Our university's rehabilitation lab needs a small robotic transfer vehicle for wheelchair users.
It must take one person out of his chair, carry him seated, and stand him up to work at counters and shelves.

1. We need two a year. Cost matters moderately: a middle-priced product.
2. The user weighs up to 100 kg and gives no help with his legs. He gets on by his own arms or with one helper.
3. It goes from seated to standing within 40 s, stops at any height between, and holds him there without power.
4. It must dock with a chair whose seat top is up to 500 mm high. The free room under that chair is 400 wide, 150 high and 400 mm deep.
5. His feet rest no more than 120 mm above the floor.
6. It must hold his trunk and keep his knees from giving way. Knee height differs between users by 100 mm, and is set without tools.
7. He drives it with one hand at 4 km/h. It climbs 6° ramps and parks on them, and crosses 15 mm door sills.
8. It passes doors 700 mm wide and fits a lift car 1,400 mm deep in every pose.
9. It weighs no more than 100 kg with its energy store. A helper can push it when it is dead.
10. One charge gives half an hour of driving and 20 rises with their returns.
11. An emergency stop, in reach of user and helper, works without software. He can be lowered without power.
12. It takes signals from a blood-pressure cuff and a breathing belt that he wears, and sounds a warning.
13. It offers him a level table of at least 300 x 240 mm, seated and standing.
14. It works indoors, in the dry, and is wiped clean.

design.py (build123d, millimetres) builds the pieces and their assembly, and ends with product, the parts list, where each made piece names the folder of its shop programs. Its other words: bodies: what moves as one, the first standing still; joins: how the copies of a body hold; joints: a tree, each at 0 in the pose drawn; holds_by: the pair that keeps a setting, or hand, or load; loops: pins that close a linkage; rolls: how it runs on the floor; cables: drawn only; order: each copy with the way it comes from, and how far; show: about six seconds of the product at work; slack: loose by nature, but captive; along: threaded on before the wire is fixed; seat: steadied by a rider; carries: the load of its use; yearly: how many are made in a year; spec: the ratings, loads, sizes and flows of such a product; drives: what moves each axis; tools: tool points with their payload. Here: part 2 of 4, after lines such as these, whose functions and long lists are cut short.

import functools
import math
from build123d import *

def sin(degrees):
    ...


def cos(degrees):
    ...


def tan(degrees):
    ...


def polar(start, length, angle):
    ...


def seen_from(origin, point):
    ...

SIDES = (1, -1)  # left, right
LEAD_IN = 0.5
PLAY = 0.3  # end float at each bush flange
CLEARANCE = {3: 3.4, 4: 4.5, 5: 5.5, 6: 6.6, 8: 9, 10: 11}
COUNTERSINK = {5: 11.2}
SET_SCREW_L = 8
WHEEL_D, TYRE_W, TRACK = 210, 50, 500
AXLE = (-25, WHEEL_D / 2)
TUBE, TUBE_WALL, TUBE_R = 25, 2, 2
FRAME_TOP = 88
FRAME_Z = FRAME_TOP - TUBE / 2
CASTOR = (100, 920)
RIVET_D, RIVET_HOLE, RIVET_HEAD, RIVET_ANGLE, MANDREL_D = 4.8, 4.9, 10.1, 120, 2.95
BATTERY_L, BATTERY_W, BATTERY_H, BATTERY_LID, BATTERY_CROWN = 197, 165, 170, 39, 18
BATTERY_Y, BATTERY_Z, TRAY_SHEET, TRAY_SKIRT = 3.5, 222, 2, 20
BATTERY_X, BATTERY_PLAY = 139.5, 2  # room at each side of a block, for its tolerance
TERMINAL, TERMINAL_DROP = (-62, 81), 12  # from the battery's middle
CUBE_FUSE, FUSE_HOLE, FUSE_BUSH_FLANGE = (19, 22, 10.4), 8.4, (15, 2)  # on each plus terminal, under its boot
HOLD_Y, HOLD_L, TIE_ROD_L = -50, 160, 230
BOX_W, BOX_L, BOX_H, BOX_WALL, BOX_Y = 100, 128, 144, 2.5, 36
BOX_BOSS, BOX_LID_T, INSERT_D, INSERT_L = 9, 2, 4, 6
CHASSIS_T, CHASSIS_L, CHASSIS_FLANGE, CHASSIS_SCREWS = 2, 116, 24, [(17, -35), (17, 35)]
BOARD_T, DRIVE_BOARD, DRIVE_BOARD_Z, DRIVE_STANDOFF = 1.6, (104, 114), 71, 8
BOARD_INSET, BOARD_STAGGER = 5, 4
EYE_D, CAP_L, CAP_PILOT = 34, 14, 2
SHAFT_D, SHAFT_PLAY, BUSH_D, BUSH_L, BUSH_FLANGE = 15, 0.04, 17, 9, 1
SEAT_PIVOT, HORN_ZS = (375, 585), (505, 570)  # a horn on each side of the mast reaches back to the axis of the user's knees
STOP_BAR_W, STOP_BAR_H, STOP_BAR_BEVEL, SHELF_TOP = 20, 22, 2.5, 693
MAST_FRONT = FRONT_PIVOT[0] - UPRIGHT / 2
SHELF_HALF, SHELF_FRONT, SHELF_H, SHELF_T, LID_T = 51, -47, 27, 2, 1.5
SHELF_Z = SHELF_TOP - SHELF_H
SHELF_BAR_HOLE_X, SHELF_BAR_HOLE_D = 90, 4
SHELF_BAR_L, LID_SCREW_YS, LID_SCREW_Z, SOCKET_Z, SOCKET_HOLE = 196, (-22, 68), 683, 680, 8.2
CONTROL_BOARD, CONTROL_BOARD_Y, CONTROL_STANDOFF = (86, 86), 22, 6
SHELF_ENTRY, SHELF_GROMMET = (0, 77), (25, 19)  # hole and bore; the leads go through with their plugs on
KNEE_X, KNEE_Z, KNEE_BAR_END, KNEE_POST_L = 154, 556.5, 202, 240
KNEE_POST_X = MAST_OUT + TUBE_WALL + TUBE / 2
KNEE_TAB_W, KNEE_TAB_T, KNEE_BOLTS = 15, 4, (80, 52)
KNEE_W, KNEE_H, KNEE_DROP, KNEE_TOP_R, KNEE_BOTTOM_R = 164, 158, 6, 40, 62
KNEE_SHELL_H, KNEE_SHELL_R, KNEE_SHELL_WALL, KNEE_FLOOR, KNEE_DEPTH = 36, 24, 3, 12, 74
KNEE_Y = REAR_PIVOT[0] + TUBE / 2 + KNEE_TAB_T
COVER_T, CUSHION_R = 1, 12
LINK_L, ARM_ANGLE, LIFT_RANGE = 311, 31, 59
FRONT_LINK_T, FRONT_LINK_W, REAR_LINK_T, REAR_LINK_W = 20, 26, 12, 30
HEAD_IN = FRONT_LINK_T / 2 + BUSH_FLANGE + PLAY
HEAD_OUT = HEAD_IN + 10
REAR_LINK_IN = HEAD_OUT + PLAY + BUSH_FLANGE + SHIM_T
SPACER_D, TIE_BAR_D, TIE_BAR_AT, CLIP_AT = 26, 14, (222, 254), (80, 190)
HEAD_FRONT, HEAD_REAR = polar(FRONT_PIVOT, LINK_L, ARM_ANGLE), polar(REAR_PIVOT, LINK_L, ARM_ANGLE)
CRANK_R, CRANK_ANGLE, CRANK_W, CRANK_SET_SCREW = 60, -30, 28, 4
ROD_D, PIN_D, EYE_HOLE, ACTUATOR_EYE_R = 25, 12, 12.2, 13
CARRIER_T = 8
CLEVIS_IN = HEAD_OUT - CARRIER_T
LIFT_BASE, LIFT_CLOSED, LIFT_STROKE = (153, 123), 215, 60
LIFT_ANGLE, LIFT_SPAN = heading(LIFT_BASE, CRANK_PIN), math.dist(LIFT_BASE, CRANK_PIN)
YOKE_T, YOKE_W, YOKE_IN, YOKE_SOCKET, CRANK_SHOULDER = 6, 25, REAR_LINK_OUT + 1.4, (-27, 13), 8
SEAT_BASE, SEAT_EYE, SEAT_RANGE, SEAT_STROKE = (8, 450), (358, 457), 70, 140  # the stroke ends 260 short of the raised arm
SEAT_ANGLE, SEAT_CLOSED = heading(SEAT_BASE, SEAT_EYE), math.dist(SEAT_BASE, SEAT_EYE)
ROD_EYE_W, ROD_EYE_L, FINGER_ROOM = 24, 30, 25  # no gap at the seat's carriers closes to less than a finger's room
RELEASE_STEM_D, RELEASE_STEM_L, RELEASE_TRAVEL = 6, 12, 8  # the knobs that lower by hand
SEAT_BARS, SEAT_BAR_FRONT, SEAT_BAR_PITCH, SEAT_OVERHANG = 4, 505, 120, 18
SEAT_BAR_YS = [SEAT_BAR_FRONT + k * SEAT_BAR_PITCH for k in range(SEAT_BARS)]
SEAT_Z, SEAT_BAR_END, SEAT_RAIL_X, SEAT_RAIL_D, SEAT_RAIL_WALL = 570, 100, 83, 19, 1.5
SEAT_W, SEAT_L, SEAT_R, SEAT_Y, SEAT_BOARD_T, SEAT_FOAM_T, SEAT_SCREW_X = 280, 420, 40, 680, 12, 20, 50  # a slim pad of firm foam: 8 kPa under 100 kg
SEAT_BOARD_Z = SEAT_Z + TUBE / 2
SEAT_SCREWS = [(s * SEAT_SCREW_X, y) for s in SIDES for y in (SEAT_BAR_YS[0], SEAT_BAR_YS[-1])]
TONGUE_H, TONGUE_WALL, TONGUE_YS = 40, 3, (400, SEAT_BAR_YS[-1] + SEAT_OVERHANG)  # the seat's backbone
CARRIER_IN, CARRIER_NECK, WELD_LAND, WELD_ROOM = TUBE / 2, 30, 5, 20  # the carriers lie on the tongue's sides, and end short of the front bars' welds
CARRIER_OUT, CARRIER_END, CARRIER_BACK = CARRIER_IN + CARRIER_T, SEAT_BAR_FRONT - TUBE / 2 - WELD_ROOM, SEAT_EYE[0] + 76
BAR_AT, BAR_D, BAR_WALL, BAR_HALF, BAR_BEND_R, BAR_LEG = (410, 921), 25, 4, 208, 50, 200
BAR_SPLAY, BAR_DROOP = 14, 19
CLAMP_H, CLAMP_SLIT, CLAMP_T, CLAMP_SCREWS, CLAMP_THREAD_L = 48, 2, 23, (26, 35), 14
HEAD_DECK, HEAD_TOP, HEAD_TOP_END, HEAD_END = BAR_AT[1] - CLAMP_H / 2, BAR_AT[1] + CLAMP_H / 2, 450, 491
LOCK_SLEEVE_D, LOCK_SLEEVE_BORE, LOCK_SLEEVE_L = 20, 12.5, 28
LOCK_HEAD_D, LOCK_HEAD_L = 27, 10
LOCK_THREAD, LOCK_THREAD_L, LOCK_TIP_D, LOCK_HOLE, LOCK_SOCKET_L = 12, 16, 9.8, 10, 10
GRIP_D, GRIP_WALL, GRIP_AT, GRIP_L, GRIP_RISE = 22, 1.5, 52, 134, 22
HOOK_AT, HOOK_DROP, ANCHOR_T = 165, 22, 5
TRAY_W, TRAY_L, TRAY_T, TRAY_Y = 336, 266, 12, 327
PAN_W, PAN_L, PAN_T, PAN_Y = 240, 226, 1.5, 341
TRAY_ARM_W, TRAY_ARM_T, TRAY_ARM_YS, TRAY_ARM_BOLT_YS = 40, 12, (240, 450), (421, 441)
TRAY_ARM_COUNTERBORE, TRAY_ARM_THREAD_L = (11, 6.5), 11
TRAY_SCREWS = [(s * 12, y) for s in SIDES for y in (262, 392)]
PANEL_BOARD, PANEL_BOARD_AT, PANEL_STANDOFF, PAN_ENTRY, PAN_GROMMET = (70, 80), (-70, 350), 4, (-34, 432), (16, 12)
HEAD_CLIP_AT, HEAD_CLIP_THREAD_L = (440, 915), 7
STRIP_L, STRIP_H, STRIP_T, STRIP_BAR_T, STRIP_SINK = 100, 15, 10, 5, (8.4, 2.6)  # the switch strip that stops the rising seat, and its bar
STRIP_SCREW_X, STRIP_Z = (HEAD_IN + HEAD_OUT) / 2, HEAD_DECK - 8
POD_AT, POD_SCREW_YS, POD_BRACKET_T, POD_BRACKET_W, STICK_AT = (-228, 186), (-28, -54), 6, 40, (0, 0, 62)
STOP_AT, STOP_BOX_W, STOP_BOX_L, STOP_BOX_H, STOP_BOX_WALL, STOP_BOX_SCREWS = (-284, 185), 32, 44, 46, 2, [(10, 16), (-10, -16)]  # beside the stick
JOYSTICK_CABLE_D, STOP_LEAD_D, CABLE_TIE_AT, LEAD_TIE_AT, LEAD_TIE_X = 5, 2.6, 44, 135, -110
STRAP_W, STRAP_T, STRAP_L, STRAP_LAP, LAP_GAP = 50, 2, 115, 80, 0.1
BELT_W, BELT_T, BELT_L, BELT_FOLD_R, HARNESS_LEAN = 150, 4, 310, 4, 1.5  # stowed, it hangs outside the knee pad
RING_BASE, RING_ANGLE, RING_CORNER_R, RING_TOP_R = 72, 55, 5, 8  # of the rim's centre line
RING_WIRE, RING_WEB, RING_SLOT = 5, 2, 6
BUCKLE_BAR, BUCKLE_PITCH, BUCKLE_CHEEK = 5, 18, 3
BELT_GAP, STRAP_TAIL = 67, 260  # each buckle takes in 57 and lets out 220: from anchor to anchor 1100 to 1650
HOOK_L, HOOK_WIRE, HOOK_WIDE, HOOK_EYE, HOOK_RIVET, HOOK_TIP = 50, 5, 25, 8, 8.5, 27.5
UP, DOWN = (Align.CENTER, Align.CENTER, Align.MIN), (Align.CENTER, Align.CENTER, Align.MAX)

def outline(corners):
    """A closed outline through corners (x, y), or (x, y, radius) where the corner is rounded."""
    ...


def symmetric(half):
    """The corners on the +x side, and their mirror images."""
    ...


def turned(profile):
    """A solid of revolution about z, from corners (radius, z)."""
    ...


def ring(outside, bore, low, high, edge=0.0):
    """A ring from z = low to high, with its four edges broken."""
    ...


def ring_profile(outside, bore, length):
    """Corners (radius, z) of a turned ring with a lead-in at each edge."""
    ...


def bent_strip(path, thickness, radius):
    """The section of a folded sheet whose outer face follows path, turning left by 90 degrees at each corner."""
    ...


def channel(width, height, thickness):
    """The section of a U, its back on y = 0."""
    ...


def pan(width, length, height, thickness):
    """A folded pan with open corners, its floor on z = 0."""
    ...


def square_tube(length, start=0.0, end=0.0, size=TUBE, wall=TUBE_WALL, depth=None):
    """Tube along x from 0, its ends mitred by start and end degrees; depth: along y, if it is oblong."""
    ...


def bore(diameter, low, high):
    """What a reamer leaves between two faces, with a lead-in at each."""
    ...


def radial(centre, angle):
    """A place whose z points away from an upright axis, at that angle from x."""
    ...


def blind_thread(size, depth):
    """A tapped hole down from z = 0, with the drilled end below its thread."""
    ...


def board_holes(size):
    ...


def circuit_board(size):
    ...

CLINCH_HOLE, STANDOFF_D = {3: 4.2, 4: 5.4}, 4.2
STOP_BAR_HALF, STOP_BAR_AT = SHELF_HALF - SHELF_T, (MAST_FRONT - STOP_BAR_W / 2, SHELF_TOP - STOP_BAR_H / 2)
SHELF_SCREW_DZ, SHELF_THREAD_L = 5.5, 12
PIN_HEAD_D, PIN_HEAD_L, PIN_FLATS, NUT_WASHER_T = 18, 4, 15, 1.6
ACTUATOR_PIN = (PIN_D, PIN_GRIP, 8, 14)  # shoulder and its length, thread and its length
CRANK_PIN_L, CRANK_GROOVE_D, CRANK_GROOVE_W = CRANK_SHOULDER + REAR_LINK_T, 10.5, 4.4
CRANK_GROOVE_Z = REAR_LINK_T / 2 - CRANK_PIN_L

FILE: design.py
def pin_profile(shank, grip, thread, thread_length):
    r, head, root, end = shank / 2, PIN_HEAD_D / 2, thread / 2, -grip - thread_length
    return [(0, PIN_HEAD_L), (head - LEAD_IN, PIN_HEAD_L), (head, PIN_HEAD_L - LEAD_IN), (head, 0), (r, 0), (r, 0.2 - grip), (r - 0.2, -grip), (root, -grip), (root, end + 0.8), (root - 0.8, end), (0, end)]


def make_actuator_pin():
    """A shoulder that is threaded at its end, under a head with two flats."""
    with BuildPart() as pin:
        add(turned(pin_profile(*ACTUATOR_PIN)))
        with Locations(*[(0, s * (PIN_FLATS / 2 + 2), 0) for s in SIDES]):
            Box(PIN_HEAD_D, 4, PIN_HEAD_L, align=UP, mode=Mode.SUBTRACT)
    return pin.part


def crank_pin_profile():
    r, head, end = (PIN_D - SHAFT_PLAY) / 2, PIN_HEAD_D / 2, -CRANK_PIN_L
    return [(0, PIN_HEAD_L), (head - LEAD_IN, PIN_HEAD_L), (head, PIN_HEAD_L - LEAD_IN), (head, 0), (r, 0), (r, end + LEAD_IN), (r - LEAD_IN, end), (0, end)]


def make_crank_pin():
    """Sits with its full diameter in the crank's reamed hole: 140 MPa at the actuator's 8000 N. The set screw in its groove only keeps it in"""
    with BuildPart() as pin:
        add(turned(crank_pin_profile()))
        add(ring(PIN_D + 1, CRANK_GROOVE_D, CRANK_GROOVE_Z - CRANK_GROOVE_W / 2, CRANK_GROOVE_Z + CRANK_GROOVE_W / 2), mode=Mode.SUBTRACT)
    return pin.part


# Lift arm

def make_front_link():
    """Along x from the mast's pivot. Its eye is round and keeps an even gap to the stop bar: the arm's hard stops are the ends of the actuator's stroke."""
    with BuildPart() as link:
        with BuildSketch():
            Rectangle(LINK_L, FRONT_LINK_W, align=(Align.MIN, Align.CENTER))
            with Locations((0, 0), (LINK_L, 0)):
                Circle(EYE_D / 2 - 2.5)
        extrude(amount=FRONT_LINK_T)
        with Locations((0, 0), (LINK_L, 0)):
            add(bore(BUSH_D, 0, FRONT_LINK_T), mode=Mode.SUBTRACT)
    return link.part


CRANK_END = polar((0, 0), CRANK_R, CRANK_ANGLE - ARM_ANGLE)


def make_rear_link():
    """Along x from the mast's pivot, with the crank that the yoke pushes."""
    with BuildPart() as link:
        with BuildSketch():
            Rectangle(LINK_L, REAR_LINK_W, align=(Align.MIN, Align.CENTER))
            with Locations((0, 0), (LINK_L, 0)):
                Circle(EYE_D / 2)
            SlotCenterPoint((CRANK_END[0] / 2, CRANK_END[1] / 2), CRANK_END, CRANK_W)
            add(outline([(20, 0), (60, 0), (60, -REAR_LINK_W / 2), (42, -22, 12), (34, -38), (20, -30)]))  # web
        extrude(amount=REAR_LINK_T)
        with Locations((0, 0), (LINK_L, 0)):
            add(bore(BUSH_D, 0, REAR_LINK_T), mode=Mode.SUBTRACT)
        with Locations(CRANK_END):
            add(bore(PIN_D, 0, REAR_LINK_T), mode=Mode.SUBTRACT)
        with Locations(radial((*CRANK_END, REAR_LINK_T / 2), CRANK_ANGLE - ARM_ANGLE)):
            Cylinder(CRANK_SET_SCREW / 2, CRANK_W, align=UP, mode=Mode.SUBTRACT)
        with Locations(*[(x, 0) for x in CLIP_AT]):
            Hole(2)
    return link.part


def make_link_tie():
    with BuildPart() as tie:
        Cylinder(TIE_BAR_D / 2, 2 * REAR_LINK_IN)
    return tie.part


YOKE_L, YOKE_BUSH_D = LIFT_SPAN - LIFT_CLOSED, PIN_D + 2


def make_yoke_bar():
    """Along x from the rod's eye; two of them straddle the seat actuator"""
    with BuildPart() as bar:
        with BuildSketch():
            with Locations((YOKE_SOCKET[0] + 5, 0)):
                Rectangle(YOKE_L - YOKE_SOCKET[0] - 5, YOKE_W, align=(Align.MIN, Align.CENTER))
            with Locations((YOKE_L, 0)):
                Circle(YOKE_W / 2 + 1.5)
        extrude(amount=YOKE_T)
        with Locations((YOKE_L, 0)):
            add(bore(YOKE_BUSH_D, 0, YOKE_T), mode=Mode.SUBTRACT)
    return bar.part


YOKE_BLOCK_W, PIN_WASHER_T = 40, 2.5


def make_yoke_block():
    """The lift rod's end is socketed and pinned in it"""
    with BuildPart() as block:
        with Locations((sum(YOKE_SOCKET) / 2, 0, 0)):
            Box(YOKE_SOCKET[1] - YOKE_SOCKET[0], YOKE_BLOCK_W, 2 * YOKE_IN)
        with Locations(Plane.YZ):
            add(bore(ROD_D, *YOKE_SOCKET), mode=Mode.SUBTRACT)
        with Locations(Plane.XZ):
            add(bore(EYE_HOLE, -YOKE_BLOCK_W / 2, YOKE_BLOCK_W / 2), mode=Mode.SUBTRACT)
    return block.part


# Actuators, bought: a DC motor, a worm gear and a lead screw, with end switches, a potentiometer and a safety nut inside

LIFT_MOTOR_Y, LIFT_MOTOR_XS = -46, (61, 149)
SEAT_CASE, SEAT_CASE_TOP, SEAT_CASE_W, SEAT_NECK_END, SEAT_TUBE_D = (15, 88), 108, 70, 168, 44
LIFT_RELEASE = Location((LIFT_MOTOR_XS[1], LIFT_MOTOR_Y, 0), (0, 90, 0))
SEAT_RELEASE = Location((sum(SEAT_CASE) / 2, 60, -SEAT_CASE_W / 2 - 3), (180, 0, 0))


def rear_eye(reach):
    with BuildPart() as eye:
        with BuildSketch():
            Circle(ACTUATOR_EYE_R - 1)
            Rectangle(reach, 2 * ACTUATOR_EYE_R - 2, align=(Align.MIN, Align.CENTER))
            Circle(EYE_HOLE / 2, mode=Mode.SUBTRACT)
        extrude(amount=CLEVIS_IN - PLAY, both=True)
    return eye.part


def along_rod(shape):
    """Lays a solid of revolution about z along x."""
    return Plane.YZ * shape


def make_lift_actuator_case():
    with BuildPart() as case:
        with BuildSketch(Plane.YZ.offset(16)):
            with Locations((-23, 0)):
                SlotOverall(98, 52)
        extrude(amount=45)
        add(rear_eye(17))
        add(along_rod(ring(38, ROD_D + 0.2, 61, LIFT_CLOSED - 31, 1)))
        with Locations(LIFT_RELEASE):
            Cylinder(23, LIFT_MOTOR_XS[1] - LIFT_MOTOR_XS[0], align=DOWN)
            Cylinder(RELEASE_STEM_D / 2 + 0.1, RELEASE_STEM_L, align=DOWN, mode=Mode.SUBTRACT)
    return case.part


def make_lift_actuator_rod():
    with BuildPart() as rod:
        add(along_rod(turned([(0, 70), (ROD_D / 2 - 0.03, 70), (ROD_D / 2 - 0.03, LIFT_CLOSED + 12), (ROD_D / 2 - 1, LIFT_CLOSED + 13), (0, LIFT_CLOSED + 13)])))
        with Locations(Location((LIFT_CLOSED, 0, 0), (90, 0, 0))):
            Hole(EYE_HOLE / 2)
    return rod.part


def make_seat_actuator_case():
    """The motor stands across the screw, in the tall part of the housing."""
    front, back = SEAT_CASE
    middle = (front + back) / 2
    with BuildPart() as case:
        for x, shrink in ((front, 3), (middle, 0), (back, 3)):
            with BuildSketch(Plane.YZ.offset(x)):
                add(outline([(u, v, r) for v, u, r in symmetric([(SEAT_CASE_W / 2 - shrink, shrink - 33, 20), (SEAT_CASE_W / 2 - shrink, SEAT_CASE_TOP - shrink, 9)])]))
        loft(ruled=True)
        fillet(case.faces().sort_by(Axis.X)[0].edges() + case.faces().sort_by(Axis.X)[-1].edges(), 6)
        with BuildSketch(Plane.YZ.offset(middle)):  # the joint between the housing's halves
            add(outline([(u, v, r) for v, u, r in symmetric([(SEAT_CASE_W / 2 + 1, -34, 21), (SEAT_CASE_W / 2 + 1, SEAT_CASE_TOP + 1, 10)])]))
        extrude(amount=2, both=True)
        for x, size, r in ((back - 8, 60, 19), (SEAT_NECK_END, 56, 22)):
            with BuildSketch(Plane.YZ.offset(x)):
                RectangleRounded(size, size, r)
        loft()
        add(rear_eye(front + 2))
        with Locations(Location((back - 18, SEAT_CASE_TOP - 4, 10), (-90, 0, 0))):  # cord grip
            Cone(7, 4.5, 18, align=UP)
        with Locations(SEAT_RELEASE):
            Cylinder(8, 8, align=DOWN)
            Cylinder(RELEASE_STEM_D / 2 + 0.1, RELEASE_STEM_L, align=DOWN, mode=Mode.SUBTRACT)
        add(along_rod(turned([(0, 60), (ROD_D / 2 + 0.1, 60), (ROD_D / 2 + 0.1, SEAT_NECK_END), (0, SEAT_NECK_END)])), mode=Mode.SUBTRACT)
    return case.part


def make_seat_actuator_tube():
    with BuildPart() as tube:
        add(along_rod(ring(SEAT_TUBE_D, ROD_D + 0.2, SEAT_NECK_END, SEAT_CLOSED - EYE_D / 2 - FINGER_ROOM, 1)))
    return tube.part


def make_seat_actuator_rod():
    with BuildPart() as rod:
        add(along_rod(turned([(0, 64), (ROD_D / 2, 64), (ROD_D / 2, SEAT_CLOSED + 11), (ROD_D / 2 - 2, SEAT_CLOSED + 13), (0, SEAT_CLOSED + 13)])))
        with Locations((SEAT_CLOSED, 0, 0)):
            Hole(EYE_HOLE / 2)
            with Locations(*[(0, 0, s * (ROD_EYE_W / 2 + 1)) for s in SIDES]):
                Box(2 * ROD_EYE_L, ROD_D, 2, mode=Mode.SUBTRACT)
    return rod.part


def make_release_knob():
    """While it is pulled, the load runs the rod in against a brake, without power"""
    stem = RELEASE_STEM_D / 2
    return turned([(0, -RELEASE_STEM_L), (stem, -RELEASE_STEM_L), (stem, 0), (5, 0), (5, 9, 2), (12, 12, 1.5), (12, 18, 3), (0, 18)])


# Seat

def make_seat_carrier():
    """Hangs from the knees' axis, and its tail is welded on the tongue. The throat over the rod's eye leaves a finger's room with the seat right up"""
    (eye_y, eye_z), half = SEAT_EYE, CARRIER_NECK / 2
    top, bottom = SEAT_BOARD_Z - WELD_LAND, SEAT_BOARD_Z - TONGUE_H + WELD_LAND
    corners = [polar(SEAT_PIVOT, half, 60), (TONGUE_YS[0] + 20, top, 30), (CARRIER_END, top, 5), (CARRIER_END, bottom, 5), (CARRIER_BACK, bottom, 10), (CARRIER_BACK, eye_z - half, 30),
               (eye_y, eye_z - half), (eye_y, eye_z + half), (eye_y + 44, eye_z + half, 12), polar(SEAT_PIVOT, half, 205)]
    eye = seen_from(SEAT_PIVOT, SEAT_EYE)
    with BuildPart() as carrier:
        with BuildSketch():
            add(outline([seen_from(SEAT_PIVOT, c) for c in corners]))
            with Locations((0, 0), eye):
                Circle(EYE_D / 2)
        extrude(amount=CARRIER_T)
        add(bore(BUSH_D, 0, CARRIER_T), mode=Mode.SUBTRACT)
        with Locations(eye):
            add(bore(EYE_HOLE, 0, CARRIER_T), mode=Mode.SUBTRACT)
    return carrier.part


def make_seat_tongue():
    """Along x from its front end, y up; the user's 280 N m stress it to 80 MPa"""
    return square_tube(TONGUE_YS[1] - TONGUE_YS[0], wall=TONGUE_WALL, depth=TONGUE_H)


SEAT_SCREW_WAY, SEAT_RAIL_HOLE = 12, SEAT_RAIL_D + 0.2


def make_seat_bar():
    """Along x from the tongue's side."""
    with BuildPart() as bar:
        add(square_tube(SEAT_BAR_END - TUBE / 2))
        with Locations((SEAT_SCREW_X - TUBE / 2, 0)):
            Hole(CLEARANCE[6] / 2)
            Cylinder(SEAT_SCREW_WAY / 2, TUBE, align=DOWN, mode=Mode.SUBTRACT)  # the screw goes in here and bears on the upper wall
        with Locations(Location((SEAT_RAIL_X - TUBE / 2, 0, 0), (90, 0, 0))):
            Hole(SEAT_RAIL_HOLE / 2)
    return bar.part


SEAT_RAIL_YS = (SEAT_BAR_YS[0] - SEAT_OVERHANG, SEAT_BAR_YS[-1] + SEAT_OVERHANG)


def make_seat_rail():
    return ring(SEAT_RAIL_D, SEAT_RAIL_D - 2 * SEAT_RAIL_WALL, 0, SEAT_RAIL_YS[1] - SEAT_RAIL_YS[0])


def seat_outline(inset=0.0):
    return outline(symmetric([(SEAT_W / 2 - inset, s * (SEAT_L / 2 - inset), SEAT_R - inset) for s in SIDES]))


def cushion(plan, low, high, radius):
    with BuildPart() as pad:
        extrude(Plane.XY.offset(low) * plan, amount=high - low)
        fillet(pad.edges().group_by(Axis.Z)[-1], radius)
    return pad.part


TEE_NUT_D, TEE_NUT_BARREL, TEE_NUT_T, TEE_NUT_H = 19, 8, 1.3, 9


def make_seat_board():
    with BuildPart() as board:
        extrude(seat_outline(COVER_T), amount=SEAT_BOARD_T)
        with Locations(*[(x, y - SEAT_Y, SEAT_BOARD_T) for x, y in SEAT_SCREWS]):
            CounterBoreHole(TEE_NUT_BARREL / 2, TEE_NUT_D / 2 + 0.5, TEE_NUT_T)
    return board.part


def make_seat_foam():
    return cushion(seat_outline(COVER_T), 0, SEAT_FOAM_T, CUSHION_R)


def make_seat_cover():
    top = SEAT_BOARD_T + SEAT_FOAM_T
    with BuildPart() as cover:
        add(cushion(seat_outline(), 0, top + COVER_T, CUSHION_R + COVER_T))
        add(cushion(seat_outline(COVER_T), -1, top, CUSHION_R), mode=Mode.SUBTRACT)
    return cover.part


def make_tee_nut():
    with BuildPart() as nut:
        add(ring(TEE_NUT_D, 6, 0, TEE_NUT_T))
        add(ring(TEE_NUT_BARREL, 6, TEE_NUT_T - TEE_NUT_H, 0))
    return nut.part


# Knee pads; z of the pad's pieces runs toward the knee, from the middle of its four bolts

KNEE_BAR_X = KNEE_POST_X - TUBE / 2
KNEE_BOLT_AT = [(a * KNEE_BOLTS[0] / 2, b * KNEE_BOLTS[1] / 2) for a in SIDES for b in SIDES]


def make_knee_slider():
    return square_tube(KNEE_POST_L)


def make_knee_bar():
    return square_tube(KNEE_BAR_END - KNEE_BAR_X)


def make_knee_tab():
    with BuildPart() as tab:
        with BuildSketch():
            RectangleRounded(KNEE_TAB_W, KNEE_BOLTS[1] + 18, 4)
            with GridLocations(0, KNEE_BOLTS[1], 1, 2):
                Circle(CLEARANCE[6] / 2, mode=Mode.SUBTRACT)
        extrude(amount=KNEE_TAB_T)
    return tab.part


def knee_outline(inset=0.0):
    half = KNEE_W / 2 - inset
    return outline(symmetric([(half, inset - KNEE_H / 2 - KNEE_DROP, KNEE_BOTTOM_R - inset), (half, KNEE_H / 2 - KNEE_DROP - inset, KNEE_TOP_R - inset)]))


def make_knee_shell():
    """A rounded dish; its ribs and bosses make a level bed for the foam."""
    with BuildPart() as shell:
        extrude(knee_outline(), amount=KNEE_SHELL_H)
        fillet(shell.edges().group_by(Axis.Z)[0], KNEE_SHELL_R)
        with BuildPart(mode=Mode.PRIVATE) as room:
            extrude(Plane.XY.offset(KNEE_SHELL_WALL) * knee_outline(KNEE_SHELL_WALL), amount=KNEE_SHELL_H)
            fillet(room.edges().group_by(Axis.Z)[0], KNEE_SHELL_R - KNEE_SHELL_WALL)
            with BuildSketch():
                with GridLocations(KNEE_BOLTS[0] / 4, 0, 7, 1):
                    Rectangle(2.5, 2 * KNEE_H)
                with GridLocations(0, KNEE_BOLTS[1], 1, 2):
                    Rectangle(2 * KNEE_W, 2.5)
                with Locations(*KNEE_BOLT_AT):
                    Circle(8)
            extrude(amount=KNEE_SHELL_R + 1, mode=Mode.SUBTRACT)
        add(room.part, mode=Mode.SUBTRACT)
        with Locations(*KNEE_BOLT_AT):
            Cylinder(3.5, KNEE_FLOOR + 2, align=UP, mode=Mode.SUBTRACT)
    return shell.part


KNEE_BED = KNEE_SHELL_R + 1


def make_knee_foam():
    return cushion(knee_outline(KNEE_SHELL_WALL + COVER_T), 0, KNEE_DEPTH - COVER_T - KNEE_BED, CUSHION_R)


def make_knee_cover():
    top = KNEE_DEPTH - KNEE_BED
    with BuildPart() as cover:
        add(cushion(knee_outline(KNEE_SHELL_WALL), 0, top, CUSHION_R + COVER_T))
        add(cushion(knee_outline(KNEE_SHELL_WALL + COVER_T), -1, top - COVER_T, CUSHION_R), mode=Mode.SUBTRACT)
    return cover.part


# Control box; origin on the shelf's underside, at y = 0

CONTROL_SCREWS = [(x, CONTROL_BOARD_Y + y) for x, y in board_holes(CONTROL_BOARD)]
SHELF_SCREW_AT = [(STOP_BAR_AT[0], STOP_BAR_AT[1] + k * SHELF_SCREW_DZ) for k in SIDES]


def make_shelf():
    with BuildPart() as shelf:
        extrude(Plane.XZ.offset(-SHELF_FRONT) * channel(2 * SHELF_HALF, SHELF_H, SHELF_T), amount=SHELF_FRONT - MAST_FRONT)
        with Locations(*CONTROL_SCREWS):
            Hole(STANDOFF_D / 2)
        with Locations(SHELF_ENTRY):
            Hole(SHELF_GROMMET[0] / 2)
        with Locations(*[Plane.YZ * Location((y, z - SHELF_Z)) for y, z in SHELF_SCREW_AT]):
            Cylinder(CLEARANCE[5] / 2, 3 * SHELF_HALF, mode=Mode.SUBTRACT)
        with Locations(*[Plane.YZ * Location((y, LID_SCREW_Z - SHELF_Z)) for y in LID_SCREW_YS]):
            Cylinder(CLEARANCE[3] / 2, 3 * SHELF_HALF, mode=Mode.SUBTRACT)
    return shelf.part


LID_SKIRT, LID_REAR = 15, MAST_FRONT - STOP_BAR_W - 0.5


def make_lid():
    """Its top is on z = 0; the sides are folded down inside the shelf, and the front closes it."""
    t, front, relief = LID_T, SHELF_FRONT, SHELF_FRONT + 8
    with BuildPart() as lid:
        extrude(Plane.XZ.offset(-relief) * channel(2 * STOP_BAR_HALF, LID_SKIRT, t).rotate(Axis.Z, 180), amount=relief - LID_REAR)
        extrude(Plane.YZ * bent_strip([(relief, 0), (front, 0), (front, SHELF_T + 1 - SHELF_H)], t, t), amount=STOP_BAR_HALF - 1, both=True)
        with Locations(*[(s * STOP_BAR_HALF, relief) for s in SIDES]):
            Box(6 * t, 2, 3 * SHELF_H, mode=Mode.SUBTRACT)  # bend reliefs
        with Locations(*[Plane.YZ * Location((y, LID_SCREW_Z - SHELF_TOP)) for y in LID_SCREW_YS]):
            Cylinder(CLINCH_HOLE[3] / 2, 3 * SHELF_HALF, mode=Mode.SUBTRACT)
        with Locations(Location((0, front, SOCKET_Z - SHELF_TOP), (90, 0, 0))):
            Cylinder(SOCKET_HOLE / 2, 4 * t, mode=Mode.SUBTRACT)
    return lid.part


def make_shelf_bar():
    with BuildPart() as bar:
        add(square_tube(SHELF_BAR_L))
        with Locations(Location((SHELF_BAR_L / 2 + SHELF_BAR_HOLE_X, -TUBE / 2, 0), (90, 0, 0))):
            Hole(SHELF_BAR_HOLE_D / 2, TUBE / 2)
    return bar.part


def make_control_board():
    return circuit_board(CONTROL_BOARD)


PANEL_SOCKET_BACK = 7


def panel_socket(poles, reach):
    """A circular socket whose flange seats on z = 0."""
    back = -PANEL_SOCKET_BACK
    with BuildPart() as socket:
        add(turned([(0, back), (3, back), (3, -5), (4, -5), (4, 0), (5.5, 0), (5.5, 2), (4.5, 2), (4.5, reach), (3.3, reach), (3.3, reach - 1), (0, reach - 1)]))
        with Locations((0, 0, reach - 1)):
            with PolarLocations(2, poles):
                Hole(0.4, 4)
    return socket.part


def make_charging_socket():
    return panel_socket(3, 3)


def make_socket_nut():
    return nut(8, 11, 2)


# Head; its pieces have their origin on the handlebar's axis, x to the rear and y up

CLAMP_SCREW_AT = [(a * CLAMP_SCREWS[0] / 2, b * CLAMP_SCREWS[1] / 2) for a in SIDES for b in SIDES]  # across, up
HEAD_PIVOTS = [seen_from(BAR_AT, p) for p in (HEAD_FRONT, HEAD_REAR)]
HEAD_SLOT_TOP = HEAD_FRONT[1] + 20 - BAR_AT[1]  # the fork's floor comes out above the foot of the fillet

def head_outline():
    face, (front_y, front_z), (rear_y, rear_z) = BAR_AT[0] + CLAMP_SLIT / 2, HEAD_FRONT, HEAD_REAR
    corners = [(face, HEAD_TOP), (HEAD_TOP_END, HEAD_TOP), (HEAD_TOP_END, HEAD_DECK, 6.5), (HEAD_END, HEAD_DECK), (HEAD_END, HEAD_DECK - 18, 8), (rear_y + 12, rear_z - 22, 17),
               (front_y - 19, front_z - 13, 17), (front_y - 19, front_z + 18, 17), (face, front_z + 18, 6.5)]
    with BuildSketch() as shape:
        add(outline([seen_from(BAR_AT, c) for c in corners]))
        Circle(BAR_D / 2, mode=Mode.SUBTRACT)
    return shape.sketch


def make_head():
    with BuildPart() as head:
        extrude(head_outline(), amount=HEAD_OUT, both=True)
        with Locations((0, HEAD_SLOT_TOP)):
            Box(300, 100, 2 * HEAD_IN, align=(Align.CENTER, Align.MAX, Align.CENTER), mode=Mode.SUBTRACT)
        with Locations(*HEAD_PIVOTS):
            add(bore(SHAFT_D, -HEAD_OUT, HEAD_OUT), mode=Mode.SUBTRACT)
        with Locations(*[Location((CLAMP_SLIT / 2, up, across), (0, -90, 0)) for across, up in CLAMP_SCREW_AT]):
            add(blind_thread(6, CLAMP_THREAD_L), mode=Mode.SUBTRACT)
        with Locations(*[Location((y - BAR_AT[0], CLAMP_H / 2, 0), (-90, 0, 0)) for y in TRAY_ARM_BOLT_YS]):
            add(blind_thread(6, TRAY_ARM_THREAD_L), mode=Mode.SUBTRACT)
        with Locations(Location((*seen_from(BAR_AT, HEAD_CLIP_AT), -HEAD_OUT), (180, 0, 0))):
            add(blind_thread(4, HEAD_CLIP_THREAD_L), mode=Mode.SUBTRACT)
        with Locations(*[Location((HEAD_END - BAR_AT[0], STRIP_Z - BAR_AT[1], s * STRIP_SCREW_X), (0, 90, 0)) for s in SIDES]):
            add(blind_thread(4, HEAD_CLIP_THREAD_L), mode=Mode.SUBTRACT)
        r, floor = LOCK_HOLE / 2, BAR_D / 2 + LOCK_SOCKET_L
        add(along_rod(turned([(0, 0), (r, 0), (r, floor), (0, floor + r / tan(59))])), mode=Mode.SUBTRACT)
    return head.part


CLAMP_FRONT = -CLAMP_SLIT / 2 - CLAMP_T


def clamp_outline():
    with BuildSketch() as shape:
        add(outline([(-CLAMP_SLIT / 2, -CLAMP_H / 2), (-CLAMP_SLIT / 2, CLAMP_H / 2), (CLAMP_FRONT, CLAMP_H / 2, 1.5), (CLAMP_FRONT, -CLAMP_H / 2, 1.5)]))
        Circle(BAR_D / 2, mode=Mode.SUBTRACT)
    return shape.sketch


def make_bar_clamp():
    with BuildPart() as clamp:
        extrude(clamp_outline(), amount=HEAD_OUT, both=True)
        with Locations(*[Plane.YZ * Location((up, across)) for across, up in CLAMP_SCREW_AT]):
            Hole(CLEARANCE[6] / 2)
        with Locations(Plane.YZ):
            Hole(LOCK_THREAD / 2)
    return clamp.part


LOCK_SHANK = LOCK_SLEEVE_L - CLAMP_FRONT - BAR_D / 2 - 1


def lock_screw_profile():
    r, shank, tip, end = LOCK_HEAD_D / 2, LOCK_THREAD / 2, LOCK_TIP_D / 2, -LOCK_SHANK - BAR_D - LOCK_SOCKET_L
    return [(0, LOCK_HEAD_L), (r - 1, LOCK_HEAD_L), (r, LOCK_HEAD_L - 1), (r, 0), (shank, 0), (shank, 1 - LOCK_SHANK), (tip, -LOCK_SHANK), (tip, end + LEAD_IN), (tip - LEAD_IN, end), (0, end)]


def make_lock_screw():
    """Its tip goes through the handlebar into the head; with the clamp it holds three times the 160 N m that the harness puts on the bar."""
    return turned(lock_screw_profile())


def make_lock_sleeve():
    return turned(ring_profile(LOCK_SLEEVE_D, LOCK_SLEEVE_BORE, LOCK_SLEEVE_L))


def make_strip_bar():
    """Lies across the head's rear face and backs the switch strip, which covers its screws"""
    with BuildPart() as bar:
        Box(STRIP_L, STRIP_H, STRIP_BAR_T, align=UP)
        with Locations(*[(s * STRIP_SCREW_X, 0, STRIP_BAR_T) for s in SIDES]):
            CounterBoreHole(CLEARANCE[4] / 2, STRIP_SINK[0] / 2, STRIP_SINK[1])
    return bar.part


def make_switch_strip():
    """Stops the seat's rise when the user's belly touches it"""
    with BuildPart() as strip:
        Box(STRIP_L, STRIP_H, STRIP_T, align=UP)
        fillet(strip.edges().group_by(Axis.Z)[-1], 4)
    return strip.part


def bar_way(side):
    """The direction of the handlebar's leg."""
    return Vector(side * cos(BAR_DROOP) * sin(BAR_SPLAY), -cos(BAR_DROOP) * cos(BAR_SPLAY), -sin(BAR_DROOP))


def make_handlebar():
    """The whole user on one anchor, or twice his weight on both, stresses it to 220 of its 355 MPa."""
    corners = [Vector(s * BAR_HALF, 0, 0) for s in SIDES]
    with BuildPart() as bar:
        with BuildLine() as path:
            FilletPolyline(corners[0] + bar_way(1) * BAR_LEG, *corners, corners[1] + bar_way(-1) * BAR_LEG, radius=BAR_BEND_R)
        with BuildSketch(Plane(corners[0] + bar_way(1) * BAR_LEG, z_dir=bar_way(1))):
            Circle(BAR_D / 2)
            Circle(BAR_D / 2 - BAR_WALL, mode=Mode.SUBTRACT)
        sweep(path=path.line)
        with Locations(Plane.XZ):
            Cylinder(LOCK_HOLE / 2, 2 * BAR_D, mode=Mode.SUBTRACT)
    return bar.part


GRIP_ANGLE = BAR_DROOP + GRIP_RISE


def make_grip():
    """Along x from the handlebar's axis, notched to sit on it."""
    with BuildPart() as grip:
        add(along_rod(ring(GRIP_D, GRIP_D - 2 * GRIP_WALL, 0, GRIP_L)))
        with Locations(Plane((0, 0, 0), z_dir=(cos(GRIP_ANGLE), 0, -sin(GRIP_ANGLE)))):
            Cylinder(BAR_D / 2, 2 * GRIP_L, mode=Mode.SUBTRACT)
    return grip.part.solids().sort_by(SortBy.VOLUME)[-1]


def make_grip_plug():
    r, rib = GRIP_D / 2, GRIP_D / 2 - GRIP_WALL + 0.2
    return turned([(0, -12), (rib - 1, -12), (rib, -11), (rib, 0), (r + 1, 0), (r + 1, 7, 4), (0, 7)])


def round_plug(outside, wall):
    """Closes a tube that ends on z = 0."""
    rib = outside / 2 - wall + 0.2
    return turned([(0, -10), (rib - 1, -10), (rib, -9), (rib, 0), (outside / 2, 0), (outside / 2, 2, 1), (0, 2)])


def make_bar_plug():
    return round_plug(BAR_D, BAR_WALL)


def make_rail_plug():
    return round_plug(SEAT_RAIL_D, SEAT_RAIL_WALL)


def box_plug(depth, wall):
    """Closes a square or oblong tube that ends on z = 0."""
    with BuildPart() as plug:
        with BuildSketch():
            RectangleRounded(TUBE, depth, TUBE_R)
        extrude(amount=2)
        with BuildSketch():
            RectangleRounded(TUBE - 2 * wall, depth - 2 * wall, 2)
        extrude(amount=-11)
    return plug.part


def make_square_plug():
    return box_plug(TUBE, TUBE_WALL)


def make_tongue_plug():
    return box_plug(TONGUE_H, TONGUE_WALL)


ANCHOR_HOLE_R = 5


def make_harness_anchor():
    """A closed eye under the handlebar; x runs along the bar, from the eye's middle."""
    top = HOOK_DROP - BAR_D / 2
    with BuildPart() as anchor:
        with BuildSketch():
            add(outline([(16, top), (10, -10.5, 8), (-10, -10.5, 8), (-22, top)]))
            Circle(ANCHOR_HOLE_R, mode=Mode.SUBTRACT)
        extrude(amount=ANCHOR_T / 2, both=True)
    return anchor.part


POD_BRACKET_TAIL, POD_BRACKET_NECK = 30, 12


def make_pod_bracket():
    """Level along x from its bend, under the pod and the stop button; its tail lies on the handlebar's sloping leg."""
    t, r, half = POD_BRACKET_T, POD_BRACKET_T, POD_BRACKET_W / 2
    tail = polar((0, 0), POD_BRACKET_TAIL, 180 - BAR_DROOP)
    section = [(POD_BRACKET_NECK, 0), (POD_BRACKET_NECK, t), (t * tan(BAR_DROOP / 2), t, r), polar(tail, t, 90 - BAR_DROOP), tail, (0, 0, r + t)]
    under_stop = [(*on_bracket(STOP_AT, -STOP_BOX_W / 2, s * (STOP_BOX_L / 2 + 2)), 4) for s in SIDES]
    under_pod = [(*on_bracket(POD_AT, x, y), 8) for x, y in ((-half, POD_FOOT_FRONT), (half, POD_FOOT_FRONT), (half, -4))]
    with BuildPart() as bracket:
        extrude(Plane.XZ * outline(section), amount=half, both=True)
        extrude(outline([(POD_BRACKET_NECK, -half), *under_stop, *under_pod, (POD_BRACKET_NECK, half)]), amount=t)
        with Locations(*POD_BRACKET_HOLES):
            Hole(CLEARANCE[5] / 2)
        with Locations(*STOP_BRACKET_HOLES):
            Hole(CLEARANCE[3] / 2)
    return bracket.part


def on_bracket(at, x, y):
    """Where a point of the plan, x and y from at, lies on the pod's bracket."""
    return tuple((POD_BRACKET_PLACE.inverse() * Pos(at[0] + x, at[1] + y, 0)).position)[:2]


def on_bar(side, along):
    """A place on the handlebar's leg: x along the leg, z square to it and up."""
    return Pos(side * BAR_HALF, *BAR_AT) * Rot(0, 0, side * BAR_SPLAY - 90) * Rot(0, BAR_DROOP, 0) * Pos(along, 0, 0)


POD_BRACKET_PLACE = on_bar(-1, BAR_LEG + 2) * Pos(0, 0, BAR_D / 2) * Rot(0, -BAR_DROOP, 0)
POD_Z = POD_BRACKET_PLACE.position.Z + POD_BRACKET_T
POD_BRACKET_HOLES, STOP_BRACKET_HOLES = [on_bracket(POD_AT, 0, y) for y in POD_SCREW_YS], [on_bracket(STOP_AT, *p) for p in STOP_BOX_SCREWS]

# Joystick pod, bought: (y, half width, underside, top) of its sections, from under the stick
POD_ROWS = [(-130, 12, 70, 78), (-124, 24, 63, 84), (-110, 33, 52, 88), (-88, 37, 37, 86), (-69, 38, 19, 81), (-53, 38, 11, 77), (-26, 38, 9, 72), (0, 37, 9, 68), (20, 35, 11, 62), (32, 28, 15, 54), (37, 18, 22, 44)]
POD_FOOT_FRONT, POD_SEAM_Z, POD_SEAM_SLOPE, POD_SEAM = -66, 46, 12, 1


def pod_body(inset=0.0):
    with BuildPart() as body:
        for at, half, low, high in POD_ROWS:
            with BuildSketch(Plane.XZ.offset(-at)):
                with Locations((0, (low + high) / 2)):
                    RectangleRounded(2 * (half - inset), high - low - 2 * inset, 0.62 * min(half, (high - low) / 2) - inset)
        loft()
    return body.part


def make_joystick_pod():
    x, y, z = STICK_AT
    with BuildPart() as pod:
        add(pod_body())
        with Locations(Location((0, 0, POD_SEAM_Z), (-POD_SEAM_SLOPE, 0, 0))):  # the seam between its two shells
            Box(100, 300, POD_SEAM, mode=Mode.SUBTRACT)
        add(pod_body(POD_SEAM))
        with BuildSketch():  # the mounting foot, with the programming socket in its front
            with Locations((0, POD_FOOT_FRONT / 2)):
                RectangleRounded(46, -POD_FOOT_FRONT, 9)
        extrude(amount=30)
        with Locations(Location((0, POD_FOOT_FRONT, 13), (90, 0, 0))):
            Cylinder(8, 12, mode=Mode.SUBTRACT)
        with Locations(*[(0, at) for at in POD_SCREW_YS]):
            Cylinder(2.5, 12, align=UP, mode=Mode.SUBTRACT)
        with Locations(*[Location((u, at, top), (-POD_SEAM_SLOPE, 0, 0)) for at, top in ((-92, 86.5), (-71, 81.4), (-50, 76.3)) for u in (-14, 14)]):
            Cylinder(6.5, 3)  # keys: on and off, horn, speed, lift and seat
        with Locations((x, y, z - 6)):
            Cylinder(23, 14, align=UP)
        with Locations(STICK_AT):
            Sphere(6.1, mode=Mode.SUBTRACT)
            Cone(5, 10, 9, align=UP, mode=Mode.SUBTRACT)
    return pod.part


def make_joystick_gaiter():
    folds = [(21, 8), (21, 10), (14, 13), (19, 16), (12, 19), (20, 23), (20, 25), (10, 29), (9.5, 31), (8.5, 31), (8.5, 22), (10, 8)]
    return turned(folds)


def make_joystick():
    with BuildPart() as stick:
        Sphere(6)
        Cylinder(2.5, 34, align=UP)
        add(turned([(0, 33), (9, 33), (7.5, 58), (7, 66, 5), (0, 66)]))
    return stick.part


# Tray

PANEL_SCREWS = [(PANEL_BOARD_AT[0] + x, PANEL_BOARD_AT[1] + y) for x, y in board_holes(PANEL_BOARD)]
SENSOR_AT = (-95, PAN_ENTRY[1])  # socket for the user's cuff and chest belt
SOUND_HOLES = [(-58 + 8 * k, y) for k in range(-2, 3) for y in (296, 304)]  # for the warning buzzer
MONITOR_SOCKETS = {"link": (18, 34), "stop": (5, 34), "strip": (-3, 34), "belt": (-11, 34), "cuff": (-29, 10)}


def tray_outline():
    return outline(symmetric([(TRAY_W / 2, s * TRAY_L / 2, 5) for s in SIDES]))


def make_tray():
    with BuildPart() as tray:
        extrude(tray_outline(), amount=TRAY_T)
        with Locations(*[(x, y - TRAY_Y, TRAY_T) for x, y in TRAY_SCREWS]):
            CounterSinkHole(CLEARANCE[5] / 2, COUNTERSINK[5] / 2, counter_sink_angle=90)
    return tray.part


def make_tray_pan():
    """Houses the health monitor's board under the tray."""
    with BuildPart() as part:
        add(pan(PAN_W, PAN_L, PAN_T + TRAY_ARM_T, PAN_T))
        with Locations((0, -PAN_Y)):
            with Locations(*[(0, y) for y in TRAY_ARM_BOLT_YS]):
                Hole(CLEARANCE[6] / 2)
            with Locations(*PANEL_SCREWS):
                Hole(STANDOFF_D / 2)
            with Locations(PAN_ENTRY):
                Hole(PAN_GROMMET[0] / 2)
            with Locations(SENSOR_AT):
                Hole(SOCKET_HOLE / 2)
            with Locations(*SOUND_HOLES):
                Hole(2.5)
    return part.part


def make_tray_arm():
    with BuildPart() as arm:
        Box(TRAY_ARM_W, TRAY_ARM_YS[1] - TRAY_ARM_YS[0], TRAY_ARM_T, align=(Align.CENTER, Align.MIN, Align.MIN))
        with Locations(*[(0, y - TRAY_ARM_YS[0], TRAY_ARM_T) for y in TRAY_ARM_BOLT_YS]):
            CounterBoreHole(CLEARANCE[6] / 2, TRAY_ARM_COUNTERBORE[0] / 2, TRAY_ARM_COUNTERBORE[1])
        with Locations(*[(x, y - TRAY_ARM_YS[0]) for x, y in TRAY_SCREWS]):
            Hole(2.5)
    return arm.part


def make_sensor_socket():
    return panel_socket(8, 8)


def make_monitor_board():
    return circuit_board(PANEL_BOARD)


STOP_LEAD_X = -6


def make_stop_housing():
    """Open below; the button stands on its top, where the joystick's hand or a helper can slap it"""
    with BuildPart() as housing:
        with BuildSketch():
            RectangleRounded(STOP_BOX_W, STOP_BOX_L, 3)
        extrude(amount=STOP_BOX_H)
        with BuildSketch():
            Rectangle(STOP_BOX_W - 2 * STOP_BOX_WALL, STOP_BOX_L - 2 * STOP_BOX_WALL)
            with Locations(*STOP_BOX_SCREWS):
                RectangleRounded(BOX_BOSS, BOX_BOSS, 2, mode=Mode.SUBTRACT)
        extrude(amount=STOP_BOX_H - STOP_BOX_WALL, mode=Mode.SUBTRACT)
        with Locations(*STOP_BOX_SCREWS):
            Cylinder(INSERT_D / 2, INSERT_L + 2, align=UP, mode=Mode.SUBTRACT)
        Hole(8.1)
        with Locations((STOP_LEAD_X, STOP_BOX_L / 2)):  # the lead is pinched in this notch
            Box(STOP_LEAD_D, 3 * STOP_BOX_WALL, STOP_LEAD_D, align=UP, mode=Mode.SUBTRACT)
    return housing.part


def make_stop_button_body():
    with BuildPart() as body:
        add(turned([(0, -28), (7.5, -28), (7.5, -9.5), (8, -9.5), (8, 0), (10, 0), (10, 5, 1.2), (6.7, 5), (6.7, 0), (0, 0)]))
        with Locations((0, 0, -28)):
            with GridLocations(7, 9, 2, 2):
                Box(2.8, 0.5, 5, align=DOWN)
    return body.part


def make_stop_button_head():
    return turned([(0, 4.2), (6.56, 4.2), (6.56, 13), (15, 13, 1.5), (15, 27, 7), (0, 27)])


def make_stop_button_nut():
    return ring(20, 16, 0, 4)


# Harness: drawn stowed, folded in two, with both ends on the right hook. Webbing bears the load from ring to ring, at its full width, and has no hole

WRAP_R = (BUCKLE_BAR + STRAP_T) / 2  # of the webbing's middle, round a bar
BELT_STRAP_X = BELT_FOLD_R + BELT_T + STRAP_T / 2
BUCKLE_X, LAP_SHIFT = BELT_STRAP_X + WRAP_R, (STRAP_T + LAP_GAP) / 2
RING_H = RING_BASE / 2 * tan(RING_ANGLE) - RING_TOP_R / cos(RING_ANGLE) + RING_TOP_R


def webbing(*ends):
    """The section of webbing whose middle runs through these points (x, y): in turn a straight and a half circle."""
    with BuildSketch() as section:
        with BuildLine():
            for k, (a, b) in enumerate(zip(ends, ends[1:])):
                run = TangentArc(a, b, tangent=run % 1) if k % 2 else Line(a, b)
        trace(line_width=STRAP_T)
    return section.sketch


def make_strap():
    """A closed loop from the buckle's upper bar, at the origin, up to the ring; its ends lap by 80 under a box stitch."""
    start, top, outer = (STRAP_L + STRAP_LAP) / 2, STRAP_L - LAP_SHIFT, WRAP_R + 2 * LAP_SHIFT
    with BuildPart() as strap:
        extrude(Plane.XZ * webbing((WRAP_R, start), (WRAP_R, 0), (-WRAP_R, 0), (-WRAP_R, top), (outer, top), (outer, start - STRAP_LAP)), amount=STRAP_W / 2, both=True)
    return strap.part


def make_belt_strap():
    """From the axis of the belt's fold. One length goes round the user's back, sewn all along the belt; each end goes round a buckle's middle bar, and is pulled to shorten the harness."""
    top, tail = BELT_L + BELT_GAP, BUCKLE_X + WRAP_R
    with BuildPart() as strap:
        extrude(Plane.XZ * webbing(*symmetric([(tail, top - STRAP_TAIL), (tail, top), (BELT_STRAP_X, top), (BELT_STRAP_X, 0)])), amount=STRAP_W / 2, both=True)
    return strap.part


def make_buckle():
    """From its upper bar; under load the lowest bar pinches the tail."""
    inside, pinch = STRAP_W / 2 + 0.5, (-BUCKLE_PITCH - 9, BUCKLE_BAR + STRAP_T)
    cheek = outline([(5, -4, 3), (pinch[0] - 5, -4, 3), (pinch[0] - 5, pinch[1] + 5, 4), (5, 4, 3)])
    with BuildPart() as buckle:
        with BuildSketch(Plane.YZ):
            with Locations((0, 0), (-BUCKLE_PITCH, 0), pinch):
                Circle(BUCKLE_BAR / 2)
        extrude(amount=inside, both=True)
        for s in SIDES:
            extrude(Plane.YZ.offset(s * inside) * cheek, amount=s * BUCKLE_CHEEK)
    return buckle.part


def make_strap_ring():
    """A forged triangle with a round rim, an eye for the hook and a slot for the webbing; its bar runs along y through the origin"""
    half = RING_BASE / 2
    triangle = outline([(-half, 0, RING_CORNER_R), (half, 0, RING_CORNER_R), (0, half * tan(RING_ANGLE), RING_TOP_R)])
    with BuildPart() as link:
        with BuildSketch(Plane.XZ):
            Circle(RING_WIRE / 2)
        sweep(path=Plane.YZ * triangle.wire())
        with BuildSketch(Plane.YZ):
            add(triangle)
            Rectangle(RING_BASE, 2 * RING_SLOT, mode=Mode.SUBTRACT)
            with Locations((0, RING_H - RING_TOP_R)):
                Circle(RING_TOP_R - 1, mode=Mode.SUBTRACT)
        extrude(amount=RING_WEB / 2, both=True)
    return link.part


def make_belt():
    """The back pad, from the axis of its fold; it only spreads the strap's load. Its edge is bound with tape"""
    plan = outline(symmetric([(BELT_W / 2, -2 * BELT_T - BELT_FOLD_R), (BELT_W / 2, BELT_L - 30, 40), (STRAP_W / 2 + 5, BELT_L, 20)]))
    with BuildPart() as belt:
        with BuildSketch(Plane.XZ):
            with Locations((0, BELT_L)):
                SlotCenterToCenter(2 * BELT_L, 2 * (BELT_FOLD_R + BELT_T), rotation=90)
                SlotCenterToCenter(2 * BELT_L, 2 * BELT_FOLD_R, rotation=90, mode=Mode.SUBTRACT)
        extrude(amount=BELT_W, both=True)
        extrude(Plane.YZ * plan, amount=BELT_W, both=True, mode=Mode.INTERSECT)
    return belt.part


def make_snap_hook():
    """The anchor bears in its narrow end at the origin, and the load pulls to +z."""
    small, big = (HOOK_EYE + HOOK_WIRE) / 2, (HOOK_WIDE - HOOK_WIRE) / 2
    high = HOOK_L - 1.5 * HOOK_WIRE - big
    turn = 180 + 2 * math.degrees(math.atan2(big - small, high - HOOK_EYE / 2))
    with BuildPart() as hook:
        with BuildLine(Plane.XZ):
            Line((small, HOOK_TIP), (small, high))
            top = CenterArc((small - big, high), big, 0, turn)
            end = CenterArc((0, HOOK_EYE / 2), small, turn, 360 - turn)
            Line(top @ 1, end @ 0)
            Line(end @ 1, (small, HOOK_RIVET))
        with BuildSketch(Plane((small, 0, HOOK_RIVET))):
            Circle(HOOK_WIRE / 2)
        sweep()
    return hook.part


def make_snap_hook_gate():
    with BuildPart() as gate:
        with Locations(((HOOK_EYE + HOOK_WIRE) / 2, 0, HOOK_RIVET)):
            Cylinder(HOOK_WIRE / 2, HOOK_TIP - HOOK_RIVET, align=UP)
    return gate.part


# Standard parts

def socket_screw(kind, size, length):
    """ISO 4762 cap, ISO 7380 button or ISO 10642 countersunk screw; its shank points to -z."""
    r, tip = size / 2, min(0.12 * size, 0.6)
    if kind == "ISO4762":
        head, top, key = {3: 5.5, 4: 7, 5: 8.5, 6: 10, 8: 13, 10: 16}[size] / 2, size, {3: 2.5, 4: 3, 5: 4, 6: 5, 8: 6, 10: 8}[size]
        crown = [(0, top), (head - 0.08 * size, top), (head, 0.9 * top), (head, 0), (r, 0)]
    elif kind == "ISO7380":
        head, top, key = {3: 5.7, 4: 7.6, 5: 9.5, 6: 10.5, 8: 14}[size] / 2, 0.55 * size, {3: 2, 4: 2.5, 5: 3, 6: 4, 8: 5}[size]
        crown = [(0, top), (0.4 * head, top), (0.9 * head, 0.4 * top), (head, 0.15 * top), (head, 0), (r, 0)]
    else:
        head, top, key = 1.12 * size, 0, {5: 3}[size]
        crown = [(0, 0), (head, 0), (r, r - head)]
    with BuildPart() as screw:
        add(turned([*crown, (r, tip - length), (r - tip, -length), (0, -length)]))
        with BuildSketch(Plane.XY.offset(top)):
            RegularPolygon(key / 2, 6, major_radius=False)
        extrude(amount=-(0.55 if kind == "ISO4762" else 0.35) * size, mode=Mode.SUBTRACT)
    return screw.part


def set_screw(size):
    """ISO 4026; its top lies on z = 0."""
    r, edge = size / 2, 0.12 * size
    with BuildPart() as screw:
        add(turned([(0, 0), (r, 0), (r, edge - SET_SCREW_L), (r - edge, -SET_SCREW_L), (0, -SET_SCREW_L)]))
        with BuildSketch():
            RegularPolygon(size / 4, 6, major_radius=False)
        extrude(amount=-0.6 * size, mode=Mode.SUBTRACT)
    return screw.part


def nut(size, flats, height, collar=0.0):
    with BuildPart() as part:
        with BuildSketch():
            RegularPolygon(flats / 2, 6, major_radius=False)
        extrude(amount=height)
        if collar:
            add(turned([(0, height), (0.47 * flats, height), (0.4 * flats, height + collar), (0, height + collar)]))
        Hole(size / 2)
    return part.part


def make_tie_rod():
    with BuildPart() as rod:
        Cylinder(4, TIE_ROD_L, align=DOWN)
    return rod.part


def clinch_nut(size, body, height):
    r, shank = size / 2, CLINCH_HOLE[size] / 2
    return turned([(r, -0.9), (shank, -0.9), (shank, 0), (body / 2, 0), (body / 2, height), (r, height)])


def rivet_body(stack):
    """As set through a stack so thick, whose outer face lies on z = 0."""
    r, head, hole, end = RIVET_D / 2, RIVET_HEAD / 2, MANDREL_D / 2, -stack - RIVET_D
    with BuildPart() as body:
        with BuildSketch(Plane.XZ):
            with BuildLine():
                Polyline((head, 0.15), (head, 0), (r, (r - head) / tan(RIVET_ANGLE / 2)), (r, -stack))
                Spline((r, -stack), (3.5, -stack - 0.4 * RIVET_D), (0.54 * RIVET_D, end), tangents=((1, 0), (-0.2, -1)))
                Polyline((0.54 * RIVET_D, end), (hole, end), (hole, 0.25))
                ThreePointArc((hole, 0.25), (0.32 * RIVET_HEAD, 0.22), (head, 0.15))
            make_face()
        revolve(axis=Axis.Z)
    return body.part


def rivet_mandrel(stack):
    """What stays in the rivet."""
    r, head, end = MANDREL_D / 2, 0.46 * RIVET_D, -stack - RIVET_D
    return turned([(0, 0.08), (r, 0.08), (r, end), (head, end), (head, end - 0.4 * RIVET_D, RIVET_D / 4), (0, end - 0.4 * RIVET_D)])


def grommet(hole, bore, panel):
    """The panel lies from z = 0 down; the lip under it is coned, to go through the hole."""
    r, inside = hole / 2, bore / 2
    return turned([(inside, 2, 0.4), (r + 3, 2, 0.8), (r + 3, 0), (r, 0), (r, -panel), (r + 1.2, -panel), (r + 1.2, -panel - 0.6), (r - 0.4, -panel - 2), (inside, -panel - 2, 0.4)])


TIE_W, TIE_T = 3.6, 1.2


def cable_tie(cable_d):
    """Round the handlebar, which runs along x, and a cable on its +y side."""
    with BuildSketch() as bundle:
        r, small = BAR_D / 2, cable_d / 2
        touch = math.degrees(math.acos((r - small) / (r + small)))
        Circle(r)
        with Locations((r + small, 0)):
            Circle(small)
        Polygon(polar((0, 0), r, -touch), polar((r + small, 0), small, -touch), polar((r + small, 0), small, touch), polar((0, 0), r, touch), align=None)
    with BuildPart() as tie:
        with BuildSketch(Plane.YZ):
            offset(bundle.sketch, TIE_T)
            add(bundle.sketch, mode=Mode.SUBTRACT)
        extrude(amount=TIE_W / 2, both=True)
        with Locations((0, -BAR_D / 2, 0)):
            Box(6.2, 4.6, 6.4, align=(Align.CENTER, Align.MAX, Align.CENTER))
    return tie.part


CLIP_T, CLIP_REACH, CLIP_CABLE_Z = 1.2, 10, 3.3


def make_cable_clip():
    """The screw is at the origin and the cable runs along x beside it."""
    with BuildPart() as clip:
        with BuildSketch(Plane.YZ):
            with Locations((CLIP_REACH, CLIP_CABLE_Z)):
                Circle(CLIP_CABLE_Z)
            with Locations((-5, 0)):
                Rectangle(CLIP_REACH + 5, 2 * CLIP_T, align=(Align.MIN, Align.MIN))
            with Locations((CLIP_REACH, CLIP_CABLE_Z)):
                Circle(CLIP_CABLE_Z - CLIP_T, mode=Mode.SUBTRACT)
        extrude(amount=5, both=True)
        Hole(2.2)
    return clip.part


# Places

def beside(x, at=(0, 0), angle=0):
    """A piece's x and y lie in the side view, turned by angle about at; its z runs to the user's left from x."""
    return Plane.YZ.offset(x).location * Pos(*at) * Rot(0, 0, angle)


def plate(side, inner, thickness, at, angle=0):
    return beside(inner if side > 0 else -inner - thickness, at, angle)


def outward(side, x, at):
    """z points away from the vehicle's middle."""
    return Pos(side * x, *at) * Rot(0, side * 90, 0)


def inward(side, x, at):
    return Pos(side * x, *at) * Rot(0, -side * 90, 0)


def in_frame(x, y, angle, side=1):
    """A mitred tube; on the right side it lies turned over."""
    return Pos(side * x, y, FRAME_Z) * Rot(0, 0, 90 + side * (angle - 90)) * Rot(90 - 90 * side, 0, 0)


def hub(side):
    return Plane((side * TRACK / 2, *AXLE), x_dir=(0, 0, 1), z_dir=(side, 0, 0)).location


def castor(side):
    return Pos(side * CASTOR[0], CASTOR[1], FRAME_TOP) * Rot(0, 0, 90)


def battery(side):
    return Pos(side * BATTERY_X, BATTERY_Y, BATTERY_Z) * Rot(0, 0, 90 - 90 * side)


def terminal(side, end):
    """end: 1 rear, -1 front."""
    return battery(side) * Pos(TERMINAL[0], side * end * TERMINAL[1], BATTERY_H - TERMINAL_DROP)


def drive_board(side):
    origin = (side * (DRIVE_STANDOFF - CHASSIS_T / 2), BOX_Y, BATTERY_Z + DRIVE_BOARD_Z + side * BOARD_STAGGER)
    return Plane(origin, x_dir=(0, side, 0), z_dir=(side, 0, 0)).location


def knee(side):
    return Pos(side * KNEE_X, KNEE_Y, KNEE_Z) * Rot(0, 0, 180) * Rot(90, 0, 0)


def grip(side):
    return on_bar(side, GRIP_AT) * Rot(0, -GRIP_ANGLE, 0)


def anchor(side):
    return on_bar(side, HOOK_AT) * Pos(0, 0, -HOOK_DROP)


def hook(side):
    return Pos(anchor(side).position) * Pos(0, 0, HOOK_WIRE - ANCHOR_HOLE_R) * Rot(180, 0, 0)


def point(place, *local):
    return tuple((place * Pos(*local)).position)


FLIP, FORWARD, REARWARD = Rot(180, 0, 0), Rot(90, 0, 0), Rot(-90, 0, 0)
TERMINALS = {"plus": [(1, -1), (-1, 1)], "minus": [(1, 1), (-1, -1)]}
PLUS_LUGS, MINUS_LUGS = [terminal(*t) * Pos(0, 0, CUBE_FUSE[2]) for t in TERMINALS["plus"]], [terminal(*t) for t in TERMINALS["minus"]]
PLUGS = [Pos(44, -64, 454) * Rot(0, 0, 74) * Rot(0, -9, 0), Pos(-46, -84, 450) * Rot(0, 0, 112) * Rot(0, -22, 0)]  # they ride on their stiff leads
LIFT_ACTUATOR, SEAT_ACTUATOR = beside(0, LIFT_BASE, LIFT_ANGLE), beside(0, SEAT_BASE, SEAT_ANGLE)
YOKE = LIFT_ACTUATOR * Pos(LIFT_CLOSED, 0, 0)
